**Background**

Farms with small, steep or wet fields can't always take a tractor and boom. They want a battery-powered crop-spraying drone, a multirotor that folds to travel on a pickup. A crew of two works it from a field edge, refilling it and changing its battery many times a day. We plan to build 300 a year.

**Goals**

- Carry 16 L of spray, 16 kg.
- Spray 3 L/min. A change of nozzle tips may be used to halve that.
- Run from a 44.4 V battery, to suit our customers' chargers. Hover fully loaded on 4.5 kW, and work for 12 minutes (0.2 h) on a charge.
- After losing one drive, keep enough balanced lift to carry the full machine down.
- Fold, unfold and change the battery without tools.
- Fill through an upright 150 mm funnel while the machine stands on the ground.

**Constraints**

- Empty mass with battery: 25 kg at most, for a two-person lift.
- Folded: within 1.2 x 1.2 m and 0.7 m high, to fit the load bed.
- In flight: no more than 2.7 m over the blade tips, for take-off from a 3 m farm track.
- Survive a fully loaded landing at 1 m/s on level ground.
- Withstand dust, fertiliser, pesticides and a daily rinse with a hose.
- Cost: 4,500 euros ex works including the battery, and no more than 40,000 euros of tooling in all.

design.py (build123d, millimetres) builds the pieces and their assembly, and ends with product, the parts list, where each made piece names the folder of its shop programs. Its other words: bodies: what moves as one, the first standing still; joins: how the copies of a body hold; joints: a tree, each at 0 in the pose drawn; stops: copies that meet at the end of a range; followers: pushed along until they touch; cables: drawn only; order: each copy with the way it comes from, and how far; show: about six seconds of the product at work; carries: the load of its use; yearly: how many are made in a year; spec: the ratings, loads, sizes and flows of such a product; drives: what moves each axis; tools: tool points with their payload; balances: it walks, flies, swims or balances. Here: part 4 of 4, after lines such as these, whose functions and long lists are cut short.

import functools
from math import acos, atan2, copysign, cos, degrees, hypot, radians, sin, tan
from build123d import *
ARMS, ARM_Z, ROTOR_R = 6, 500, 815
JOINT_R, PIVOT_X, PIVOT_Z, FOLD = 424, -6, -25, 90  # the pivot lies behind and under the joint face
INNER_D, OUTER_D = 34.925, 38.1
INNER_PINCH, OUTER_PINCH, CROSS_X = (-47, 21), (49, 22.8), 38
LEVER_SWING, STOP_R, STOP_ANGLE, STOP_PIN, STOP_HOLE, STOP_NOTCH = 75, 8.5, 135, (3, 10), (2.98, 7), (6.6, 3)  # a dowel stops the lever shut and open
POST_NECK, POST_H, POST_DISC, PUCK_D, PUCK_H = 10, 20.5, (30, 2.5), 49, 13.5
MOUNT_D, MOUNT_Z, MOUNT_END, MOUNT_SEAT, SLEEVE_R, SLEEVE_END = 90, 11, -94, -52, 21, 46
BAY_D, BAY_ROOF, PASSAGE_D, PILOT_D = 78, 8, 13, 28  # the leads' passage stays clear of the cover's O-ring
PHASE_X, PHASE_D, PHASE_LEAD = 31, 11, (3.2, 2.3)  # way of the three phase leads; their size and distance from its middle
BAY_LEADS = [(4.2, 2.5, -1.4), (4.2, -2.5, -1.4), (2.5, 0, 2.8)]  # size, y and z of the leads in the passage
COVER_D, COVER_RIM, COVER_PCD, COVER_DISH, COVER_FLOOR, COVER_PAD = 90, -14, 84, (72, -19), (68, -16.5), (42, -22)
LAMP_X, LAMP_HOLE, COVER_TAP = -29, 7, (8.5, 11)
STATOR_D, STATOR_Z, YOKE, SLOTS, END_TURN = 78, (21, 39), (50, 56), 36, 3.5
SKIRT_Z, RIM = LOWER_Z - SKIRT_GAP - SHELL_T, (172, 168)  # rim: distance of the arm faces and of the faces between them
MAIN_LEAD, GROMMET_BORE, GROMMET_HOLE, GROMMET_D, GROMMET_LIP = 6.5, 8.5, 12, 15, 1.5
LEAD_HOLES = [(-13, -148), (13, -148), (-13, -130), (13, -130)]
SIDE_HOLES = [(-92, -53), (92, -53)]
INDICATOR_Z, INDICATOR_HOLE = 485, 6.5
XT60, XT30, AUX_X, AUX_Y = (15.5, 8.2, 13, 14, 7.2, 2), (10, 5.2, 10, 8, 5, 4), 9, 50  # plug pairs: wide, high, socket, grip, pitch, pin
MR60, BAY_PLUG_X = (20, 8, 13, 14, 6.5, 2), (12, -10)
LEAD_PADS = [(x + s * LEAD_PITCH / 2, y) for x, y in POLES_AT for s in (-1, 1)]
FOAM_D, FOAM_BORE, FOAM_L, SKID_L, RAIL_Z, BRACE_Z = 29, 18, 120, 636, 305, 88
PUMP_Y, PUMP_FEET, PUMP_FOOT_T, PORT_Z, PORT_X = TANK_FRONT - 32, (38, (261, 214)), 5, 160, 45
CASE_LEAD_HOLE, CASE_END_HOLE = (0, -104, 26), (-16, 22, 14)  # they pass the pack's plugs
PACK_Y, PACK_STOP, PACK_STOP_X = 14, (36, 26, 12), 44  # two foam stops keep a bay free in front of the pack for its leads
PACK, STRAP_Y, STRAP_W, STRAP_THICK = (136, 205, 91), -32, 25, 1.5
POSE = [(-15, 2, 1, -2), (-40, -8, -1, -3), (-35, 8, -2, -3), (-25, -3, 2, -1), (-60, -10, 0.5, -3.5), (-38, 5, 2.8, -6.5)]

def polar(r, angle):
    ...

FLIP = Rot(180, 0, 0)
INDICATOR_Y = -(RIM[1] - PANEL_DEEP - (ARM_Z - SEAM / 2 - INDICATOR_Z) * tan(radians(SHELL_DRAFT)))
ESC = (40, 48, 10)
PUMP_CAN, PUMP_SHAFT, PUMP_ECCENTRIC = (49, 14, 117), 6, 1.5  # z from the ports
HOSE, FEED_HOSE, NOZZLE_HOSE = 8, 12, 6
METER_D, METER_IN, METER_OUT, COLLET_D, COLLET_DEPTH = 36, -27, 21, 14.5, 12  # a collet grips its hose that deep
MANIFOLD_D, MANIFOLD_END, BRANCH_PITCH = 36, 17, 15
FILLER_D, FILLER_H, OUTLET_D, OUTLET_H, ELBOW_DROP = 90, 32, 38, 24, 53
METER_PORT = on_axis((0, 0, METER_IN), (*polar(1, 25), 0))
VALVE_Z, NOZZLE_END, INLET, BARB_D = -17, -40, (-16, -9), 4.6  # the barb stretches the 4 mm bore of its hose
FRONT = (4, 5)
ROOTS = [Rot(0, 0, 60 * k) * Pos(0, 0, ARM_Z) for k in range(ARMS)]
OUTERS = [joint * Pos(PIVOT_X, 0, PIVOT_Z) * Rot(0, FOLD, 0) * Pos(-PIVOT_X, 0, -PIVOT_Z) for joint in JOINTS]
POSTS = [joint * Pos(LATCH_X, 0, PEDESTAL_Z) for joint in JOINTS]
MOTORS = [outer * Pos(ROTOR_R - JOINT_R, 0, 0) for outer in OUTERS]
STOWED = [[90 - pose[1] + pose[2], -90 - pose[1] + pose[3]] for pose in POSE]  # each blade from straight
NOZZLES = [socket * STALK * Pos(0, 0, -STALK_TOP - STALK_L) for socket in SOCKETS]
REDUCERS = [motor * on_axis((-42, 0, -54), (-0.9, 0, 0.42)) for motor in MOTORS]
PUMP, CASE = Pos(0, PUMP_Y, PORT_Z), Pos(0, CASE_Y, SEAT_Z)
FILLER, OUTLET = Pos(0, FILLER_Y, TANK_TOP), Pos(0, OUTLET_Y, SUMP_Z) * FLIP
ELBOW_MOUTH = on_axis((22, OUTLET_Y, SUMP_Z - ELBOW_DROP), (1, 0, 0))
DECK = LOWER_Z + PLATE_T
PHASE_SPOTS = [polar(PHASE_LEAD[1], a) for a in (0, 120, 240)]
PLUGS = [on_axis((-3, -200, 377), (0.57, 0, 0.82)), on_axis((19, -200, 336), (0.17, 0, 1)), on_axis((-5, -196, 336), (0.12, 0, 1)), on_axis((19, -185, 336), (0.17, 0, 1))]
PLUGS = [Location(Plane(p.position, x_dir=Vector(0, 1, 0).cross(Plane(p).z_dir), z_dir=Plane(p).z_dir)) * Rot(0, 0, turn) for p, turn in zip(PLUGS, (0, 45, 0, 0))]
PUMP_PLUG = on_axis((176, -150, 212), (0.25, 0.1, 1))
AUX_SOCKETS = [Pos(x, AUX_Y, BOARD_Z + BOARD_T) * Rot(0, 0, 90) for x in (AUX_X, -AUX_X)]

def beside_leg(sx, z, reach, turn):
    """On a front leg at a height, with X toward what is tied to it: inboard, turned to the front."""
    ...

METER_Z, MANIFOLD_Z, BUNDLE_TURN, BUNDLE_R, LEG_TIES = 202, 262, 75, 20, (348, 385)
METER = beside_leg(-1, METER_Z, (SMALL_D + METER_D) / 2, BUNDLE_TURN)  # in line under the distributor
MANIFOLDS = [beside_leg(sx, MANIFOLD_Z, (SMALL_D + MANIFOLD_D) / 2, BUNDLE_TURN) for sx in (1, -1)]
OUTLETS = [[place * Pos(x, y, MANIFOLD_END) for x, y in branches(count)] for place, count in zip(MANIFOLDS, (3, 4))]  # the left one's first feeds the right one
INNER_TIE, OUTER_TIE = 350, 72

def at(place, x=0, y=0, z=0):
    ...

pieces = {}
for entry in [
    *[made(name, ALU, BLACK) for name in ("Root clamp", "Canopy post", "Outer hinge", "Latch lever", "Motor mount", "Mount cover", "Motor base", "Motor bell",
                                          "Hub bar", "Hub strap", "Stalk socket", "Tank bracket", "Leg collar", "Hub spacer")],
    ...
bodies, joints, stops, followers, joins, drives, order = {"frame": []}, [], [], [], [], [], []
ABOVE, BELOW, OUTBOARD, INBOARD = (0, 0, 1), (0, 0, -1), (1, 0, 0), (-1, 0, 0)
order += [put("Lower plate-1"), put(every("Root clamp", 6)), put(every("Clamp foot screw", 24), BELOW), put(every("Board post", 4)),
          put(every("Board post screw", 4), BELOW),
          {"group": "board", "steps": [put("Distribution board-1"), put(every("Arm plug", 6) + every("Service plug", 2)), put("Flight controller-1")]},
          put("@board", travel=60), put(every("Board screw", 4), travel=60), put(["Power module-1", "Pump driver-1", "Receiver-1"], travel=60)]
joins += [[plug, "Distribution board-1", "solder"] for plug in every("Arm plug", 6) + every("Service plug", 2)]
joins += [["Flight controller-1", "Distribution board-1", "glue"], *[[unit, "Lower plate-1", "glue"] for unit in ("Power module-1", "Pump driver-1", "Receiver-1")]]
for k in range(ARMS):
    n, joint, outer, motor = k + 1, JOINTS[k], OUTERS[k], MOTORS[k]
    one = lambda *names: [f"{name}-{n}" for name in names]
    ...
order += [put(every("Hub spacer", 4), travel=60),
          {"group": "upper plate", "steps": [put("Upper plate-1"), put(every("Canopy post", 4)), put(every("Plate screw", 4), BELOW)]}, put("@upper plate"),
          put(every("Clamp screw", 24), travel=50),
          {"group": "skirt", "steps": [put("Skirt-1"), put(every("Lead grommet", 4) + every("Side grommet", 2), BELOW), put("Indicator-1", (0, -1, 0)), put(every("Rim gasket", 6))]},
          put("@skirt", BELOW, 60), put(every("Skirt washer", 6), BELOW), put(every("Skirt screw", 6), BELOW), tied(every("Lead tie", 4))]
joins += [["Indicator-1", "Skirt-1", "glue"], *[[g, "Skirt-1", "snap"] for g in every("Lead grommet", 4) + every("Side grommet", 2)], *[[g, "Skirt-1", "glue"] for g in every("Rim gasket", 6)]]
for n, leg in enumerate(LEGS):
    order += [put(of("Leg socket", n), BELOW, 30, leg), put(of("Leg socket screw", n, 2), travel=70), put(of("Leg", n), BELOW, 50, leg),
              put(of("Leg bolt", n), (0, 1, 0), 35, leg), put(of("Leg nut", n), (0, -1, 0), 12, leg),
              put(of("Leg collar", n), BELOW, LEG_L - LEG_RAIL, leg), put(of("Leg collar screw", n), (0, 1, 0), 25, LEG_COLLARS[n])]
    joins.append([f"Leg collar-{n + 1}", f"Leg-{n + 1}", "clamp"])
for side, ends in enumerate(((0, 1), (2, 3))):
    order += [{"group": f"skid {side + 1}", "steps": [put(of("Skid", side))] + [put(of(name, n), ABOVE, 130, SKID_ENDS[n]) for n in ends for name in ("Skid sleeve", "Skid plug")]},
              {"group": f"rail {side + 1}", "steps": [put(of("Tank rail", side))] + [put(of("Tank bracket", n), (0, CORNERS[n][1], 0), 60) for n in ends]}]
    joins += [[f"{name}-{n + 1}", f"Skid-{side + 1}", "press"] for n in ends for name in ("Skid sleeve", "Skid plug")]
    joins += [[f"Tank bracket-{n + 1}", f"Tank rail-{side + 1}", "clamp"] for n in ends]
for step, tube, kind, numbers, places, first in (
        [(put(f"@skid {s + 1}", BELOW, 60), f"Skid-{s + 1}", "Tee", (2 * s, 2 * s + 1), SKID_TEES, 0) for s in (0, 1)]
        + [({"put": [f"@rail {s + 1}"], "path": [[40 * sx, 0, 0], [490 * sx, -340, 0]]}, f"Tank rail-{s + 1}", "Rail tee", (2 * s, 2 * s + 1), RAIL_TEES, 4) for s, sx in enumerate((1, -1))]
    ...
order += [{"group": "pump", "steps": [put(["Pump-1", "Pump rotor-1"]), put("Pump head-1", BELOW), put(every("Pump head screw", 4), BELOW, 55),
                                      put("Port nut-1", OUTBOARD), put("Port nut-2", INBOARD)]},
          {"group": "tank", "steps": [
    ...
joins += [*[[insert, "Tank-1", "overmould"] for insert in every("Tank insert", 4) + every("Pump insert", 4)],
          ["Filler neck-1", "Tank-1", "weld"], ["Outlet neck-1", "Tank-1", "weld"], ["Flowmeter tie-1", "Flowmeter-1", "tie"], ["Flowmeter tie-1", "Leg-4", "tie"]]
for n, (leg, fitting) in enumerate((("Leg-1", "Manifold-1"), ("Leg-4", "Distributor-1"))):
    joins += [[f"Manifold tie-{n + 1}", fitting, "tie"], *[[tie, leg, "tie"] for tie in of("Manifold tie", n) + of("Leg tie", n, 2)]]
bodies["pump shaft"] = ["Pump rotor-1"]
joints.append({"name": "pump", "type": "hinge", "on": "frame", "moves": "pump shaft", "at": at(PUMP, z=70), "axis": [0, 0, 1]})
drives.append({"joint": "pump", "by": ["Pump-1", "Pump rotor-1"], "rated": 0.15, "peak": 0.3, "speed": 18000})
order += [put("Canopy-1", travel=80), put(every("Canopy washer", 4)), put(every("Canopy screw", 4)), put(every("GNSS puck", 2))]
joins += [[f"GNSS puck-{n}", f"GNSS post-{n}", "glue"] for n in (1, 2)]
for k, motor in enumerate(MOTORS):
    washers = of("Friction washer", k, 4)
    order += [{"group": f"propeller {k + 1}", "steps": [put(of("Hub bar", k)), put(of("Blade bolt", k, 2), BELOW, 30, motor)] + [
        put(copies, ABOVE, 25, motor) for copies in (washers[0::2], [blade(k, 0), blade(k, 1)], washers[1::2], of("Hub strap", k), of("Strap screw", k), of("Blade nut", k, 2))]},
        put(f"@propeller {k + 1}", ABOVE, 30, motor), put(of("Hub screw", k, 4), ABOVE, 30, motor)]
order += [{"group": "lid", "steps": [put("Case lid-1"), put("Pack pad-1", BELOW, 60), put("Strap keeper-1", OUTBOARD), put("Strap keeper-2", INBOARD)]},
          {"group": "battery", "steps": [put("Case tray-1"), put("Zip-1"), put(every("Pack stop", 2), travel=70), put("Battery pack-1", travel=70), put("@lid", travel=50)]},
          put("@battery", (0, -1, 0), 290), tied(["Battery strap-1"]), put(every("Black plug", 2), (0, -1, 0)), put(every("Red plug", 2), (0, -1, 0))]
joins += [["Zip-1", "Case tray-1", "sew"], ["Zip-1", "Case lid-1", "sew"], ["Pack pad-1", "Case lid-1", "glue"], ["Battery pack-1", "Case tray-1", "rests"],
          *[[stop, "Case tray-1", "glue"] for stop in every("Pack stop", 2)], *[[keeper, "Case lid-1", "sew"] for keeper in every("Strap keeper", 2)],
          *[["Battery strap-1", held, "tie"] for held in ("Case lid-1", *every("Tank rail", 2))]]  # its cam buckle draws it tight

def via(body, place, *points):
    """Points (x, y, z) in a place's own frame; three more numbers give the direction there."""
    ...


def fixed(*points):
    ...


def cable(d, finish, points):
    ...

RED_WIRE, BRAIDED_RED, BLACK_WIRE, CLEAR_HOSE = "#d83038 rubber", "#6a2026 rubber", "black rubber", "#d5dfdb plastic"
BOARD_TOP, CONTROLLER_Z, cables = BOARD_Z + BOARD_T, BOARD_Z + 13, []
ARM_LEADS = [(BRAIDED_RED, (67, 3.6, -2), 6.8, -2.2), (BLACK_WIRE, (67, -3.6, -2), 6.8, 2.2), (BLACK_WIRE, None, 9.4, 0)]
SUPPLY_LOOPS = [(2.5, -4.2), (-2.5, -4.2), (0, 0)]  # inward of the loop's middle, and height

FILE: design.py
for k in range(ARMS):
    arm, root, outer, motor = f"arm {k + 1}", ROOTS[k], OUTERS[k], MOTORS[k]
    for (d, y_end, z_end), (finish, start, y, z), (out, high) in zip(BAY_LEADS, ARM_LEADS, SUPPLY_LOOPS):
        cables.append(cable(d, finish, via("frame", root, (*(start or (31.2 if k % 3 else 20, 0, 5)), *OUTBOARD), (125, y - 7, z, *OUTBOARD), (190, y, z - 6, *OUTBOARD),
                                           (255, y - 14, z, *OUTBOARD), (320, y, z + 5, *OUTBOARD), (JOINT_R - CROSS_X, y, z, *OUTBOARD), (JOINT_R - 8, y - 7, z, *OUTBOARD))
                            + via(arm, outer, (8, y - 5, z, *OUTBOARD), (CROSS_X, y, z, *OUTBOARD))
                            + via(arm, motor, (MOUNT_SEAT - 5, y_end, z_end, *OUTBOARD), (-42, y_end, z_end, *OUTBOARD), (-26 + out, -16, high + 1, 0.15, -1, 0),
                                  (-6, -32 + out, high, *OUTBOARD), (BAY_PLUG_X[0] - out, -14, high / 2 - 0.5, 0, 1, 0))))
    for (x, y), out in zip(PHASE_SPOTS, (3.4, 0, -3.4)):
        cables.append(cable(PHASE_LEAD[0], BLACK_WIRE, via(arm, motor, (BAY_PLUG_X[1] - out, 14, -2.5, 0, 1, 0), (6, 29 + out, -2.5, *OUTBOARD), (*polar(31 + out, 28), -3.5, 0.47, -0.88, 0),
                                                           (PHASE_X + x, y, BAY_ROOF - 1, *ABOVE), (PHASE_X + x, y, STATOR_Z[0] - END_TURN - 1, *ABOVE))))
    cables.append(cable(1.5, BLACK_WIRE, via(arm, motor, (-ESC[0] / 2, 0, -8.5, *INBOARD), (LAMP_X, 0, COVER_FLOOR[1] + 1, *BELOW))))
    cables.append(cable(NOZZLE_HOSE, CLEAR_HOSE, via(arm, REDUCERS[k], (0, 0, -1, *BELOW), (0, 0, -17, *BELOW)) + via(arm, motor, (-13, 0, -90, 0.05, 0, -1))
                        + via(arm, NOZZLES[k], (INLET[0], 0, INLET[1] + 16, *BELOW), (INLET[0], 0, INLET[1] + 4, *BELOW))))

# Hoses from the branch fittings: up the front legs, under the hub, along each arm. They hang slack under the hub, beside the hinge
# and along the outer tube, and slide in their ties: a rising arm takes up 21 mm of about 55.
UNDER_HUB = {"front": [(133, -126, 440), (117, -162, 469)], "side": [(152, -111, 433), (166, -98, 459), (181, -52, 470), (202, -12, 477)],
             "rear": [(146, -100, 425), (171, -77, 451), (174, -20, 459), (166, 50, 462), (150, 115, 464), (124, 175, 473)]}
BUNDLE = [polar(5.2, a) for a in (0, 120, 240)]


def in_collet(mouth):
    return via("frame", mouth, (0, 0, -COLLET_DEPTH, *ABOVE), (0, 0, 4, *ABOVE))


def into_collet(mouth):
    return via("frame", mouth, (0, 0, 4, *BELOW), (0, 0, -COLLET_DEPTH, *BELOW))


for sx, arms, mouths in ((1, (5, 0, 1), OUTLETS[0]), (-1, (4, 3, 2), [OUTLETS[1][n] for n in (1, 3, 2)])):
    for k, route, mouth, (x, y) in zip(arms, UNDER_HUB.values(), mouths, [BUNDLE[0], *BUNDLE[1:][::sx]]):
        arm, under = f"arm {k + 1}", -(HOSE / 2 + 0.3)
        cables.append(cable(HOSE, CLEAR_HOSE, in_collet(mouth) + via("frame", beside_leg(sx, RAIL_Z + 5, BUNDLE_R + 8, BUNDLE_TURN - 5), (x, y, 0, *ABOVE))
                            + [p for z in LEG_TIES for p in via("frame", beside_leg(sx, z, BUNDLE_R, BUNDLE_TURN), (x, y, 0, *ABOVE))]
                            + fixed(*[(sx * px, py, pz) for px, py, pz in route])
                            + via("frame", ROOTS[k], (255, 0, under - INNER_D / 2 - 1, *OUTBOARD), (INNER_TIE, 0, under - INNER_D / 2, *OUTBOARD), (400, -sx * 22, -45))
                            + via(arm, OUTERS[k], (OUTER_TIE, 0, under - OUTER_D / 2, *OUTBOARD), (180, -sx * 28, -30), (265, -sx * 22, -34))
                            + via(arm, REDUCERS[k], (0, 0, 17, *BELOW), (0, 0, 1, *BELOW))))
INLETS = [place * FLIP * Pos(0, 0, MANIFOLD_END) for place in MANIFOLDS]
cables += [
    cable(FEED_HOSE, CLEAR_HOSE, via("frame", ELBOW_MOUTH, (0, 0, 2, *ABOVE)) + fixed((92, -94, 97), (134, -148, 124), (102, -200, 154)) + via("frame", PUMP, (PORT_X - 1, 0, 0, *INBOARD))),
    cable(FEED_HOSE, CLEAR_HOSE, via("frame", PUMP, (1 - PORT_X, 0, 0, *INBOARD)) + fixed((-140, -211, 162)) + into_collet(METER * METER_PORT * Pos(0, 0, 24))),
    cable(HOSE, CLEAR_HOSE, in_collet(METER * Pos(0, 0, METER_OUT))[:1] + into_collet(INLETS[1])[1:]),
    cable(HOSE, CLEAR_HOSE, in_collet(OUTLETS[1][0]) + via("frame", OUTLETS[1][0], (30, 4, 31, *OUTBOARD), (57, 7.5, 4, *BELOW))
          + fixed((-176, -192, 238), (-156, -170, 188), (-118, -142, 150), (-50, -118, 137), (50, -118, 138), (122, -124, 148), (186, -146, 185)) + into_collet(INLETS[0]))]

# Battery leads: board to plug, and socket to pack. Three leave the case through its floor, and one through its end.
PACK_FACE, LEAD_BEND = PACK_Y - PACK[1] / 2, 20
for pad, hole, arch, plug, finish, hanging, x in zip(
        LEAD_PADS, LEAD_HOLES, (26, 27, 19, 20), PLUGS, (RED_WIRE, RED_WIRE, BLACK_WIRE, BLACK_WIRE),
        ([(-8, -176, 436), (3, -197, 404)], [(21, -178, 436), (24, -198, 390)], [(-14, -150, 446), (-14, -178, 425), (-3, -189, 372)], [(14, -150, 446), (28, -178, 424), (24, -185, 358)]),
        (CASE_END_HOLE[0], 0, -7, 7)):
    cables.append(cable(MAIN_LEAD, finish, fixed((*pad, BOARD_TOP, *ABOVE), ((pad[0] + hole[0]) / 2, (pad[1] + hole[1]) / 2, BOARD_TOP + arch),
                                           (*hole, BOARD_TOP - 4, *BELOW), (*hole, SKIRT_Z, *BELOW), *hanging) + via("frame", plug, (0, 0, 0, *BELOW))))
    floor = [(x, PACK_FACE - LEAD_BEND, CASE_END_HOLE[1] - LEAD_BEND, *ABOVE)] * (plug is not PLUGS[0])
    cables.append(cable(MAIN_LEAD, finish, via("frame", plug, (0, 8, -25, 0, 1, 0)) + via("frame", CASE, *floor, (x, PACK_FACE, CASE_END_HOLE[1], 0, 1, 0))))

# Pump, sensors and the wiring in the hub
(left_x, side_y), (right_x, _) = SIDE_HOLES
cables += [
    cable(4, BLACK_WIRE, via("frame", PUMP, (-2, 0, PUMP_CAN[2], *ABOVE), (10.5, 10, PUMP_CAN[2] + 15), (23, 20, PUMP_CAN[2] - 1, *BELOW))
          + fixed((27, -187, 243), (58, -187, 207), (108, -184, 170), (155, -162, 172)) + via("frame", PUMP_PLUG, (0, 0, -10, *ABOVE))),
    cable(4, BLACK_WIRE, via("frame", PUMP_PLUG, (0, 0, 10, *ABOVE))
          + fixed((170, -150, 285), (147, -128, 348), (124, -88, 402), (97, -58, 448), (right_x, side_y + 1.8, SKIRT_Z + 2, *ABOVE), (76, -52, 487), (50, -44, 482), (20, -10, 481),
                  (14, 50, 481), (14, 104, 481, 0, 1, 0))),
    cable(3, BLACK_WIRE, via("frame", METER, (0, METER_D / 2, -5, 0, 1, 0))
          + fixed((-184, -122, 215), (-181, -92, 248), (-177, -80, 280), (-163, -78, 326), (-132, -72, 385), (-98, -58, 448), (left_x, side_y + 1.8, SKIRT_Z + 2, *ABOVE),
                  (-74, -36, CONTROLLER_Z - 2), (-20, -5, CONTROLLER_Z, 1, 0.3, 0))),
    *[cable(3, BLACK_WIRE, via("frame", POSTS[k], (*polar(PUCK_D / 2 - 5, 140 * s), POST_H + 2, -0.3, 0.25 * s, -1))
            + via("frame", ROOTS[k], (385, 18 * s, 30), (362, 22 * s, 17), (332, 21 * s, 5), (295, 21 * s, -4), (230, 22 * s, -14), (195, 27 * s, -24), (170, 32 * s, -39), (115, 46 * s, -47))
            + fixed((s * right_x, side_y - 2.2, SKIRT_Z + 2, *ABOVE), (s * 76, -48, CONTROLLER_Z - 1), (s * 20, -17, CONTROLLER_Z + 2, -s, 0.3, 0))) for k, s in zip(FRONT, (-1, 1))],
    *[cable(2.2, finish, via("frame", socket, (sum(XT30[2:4]) + XT30[5], y, XT30[1] / 2, *OUTBOARD)) + fixed((x - y, end, 487, 0, 1, 0)))
      for socket, x, end in zip(AUX_SOCKETS, (12, -12), (104, 106)) for y, finish in ((-2.5, RED_WIRE), (2.5, BLACK_WIRE))],
    *[cable(2.5, BLACK_WIRE, fixed((x, 116, DECK + high, *ABOVE), (x, 100, CONTROLLER_Z + 4), (x, 27, CONTROLLER_Z + 2, 0, -1, 0))) for x, high in ((-12, 16), (12, 18))],
    cable(2.5, BLACK_WIRE, via("frame", Rot(0, 0, 30), (100, 0, DECK + 12, *ABOVE), (82, 0, CONTROLLER_Z)) + fixed((20, 12, CONTROLLER_Z, -1, -0.3, 0))),
    cable(2, BLACK_WIRE, fixed((0, INDICATOR_Y + 7, INDICATOR_Z, 0, 1, 0), (0, -125, 488), (0, -90, 499), (0, -27, CONTROLLER_Z, 0, 1, 0)))]


def all_arms(joint, values):
    return {joint.format(k + 1): value for k, value in enumerate(values)}


product = {
    "name": "Six-rotor folding crop sprayer, 16 L",
    "yearly": 300,
    "pieces": pieces, "bodies": bodies, "joins": joins, "joints": joints, "stops": stops, "followers": followers, "drives": drives, "cables": cables, "order": order,
    "balances": True,
    "tools": [{"on": "Tank-1", "at": [0, 17, 248], "payload_kg": 16}],
    "carries": [{"on": ["Tank-1"], "newtons": 160}],
    "show": [{"move": all_arms("latch {}", [-LEVER_SWING - pose[0] for pose in POSE]), "seconds": 0.5},
             {"move": all_arms("fold {}", [FOLD] * ARMS), "seconds": 1.6},
             {"move": all_arms("latch {}", [-pose[0] for pose in POSE]), "seconds": 0.5},
             {"move": {**all_arms("blade {}a", [-a for a, b in STOWED]), **all_arms("blade {}b", [-b for a, b in STOWED])}, "seconds": 1},
             {"move": {**all_arms("spin {}", [1440] * ARMS), "pump": 1440}, "seconds": 2.6, "steady": True}],
    "spec": {"size": [1036, 947, 573], "grams": 22000, "volts": 44.4, "watts": 4500, "run_hours": 0.2,
             "loads": [{"joint": "fold 1", "newton_metres": 50}, {"in": "Pump head-1", "bar": 5}, {"in": "Tank-1", "bar": 0.05}],  # the tank is vented
             "flows": [{"of": "water", "bar": 0.05, "in": at(FILLER, z=FILLER_H - 5), "out": at(ELBOW_MOUTH, z=-2), "bore": 8},
                       {"of": "water", "bar": 5, "in": at(PUMP, PORT_X - 5), "out": at(PUMP, 5 - PORT_X), "bore": 8},
                       {"of": "water", "bar": 3, "in": at(NOZZLES[0], INLET[0], 0, INLET[1] + 11), "out": at(NOZZLES[0], z=NOZZLE_END - 13), "bore": 1}]},
}
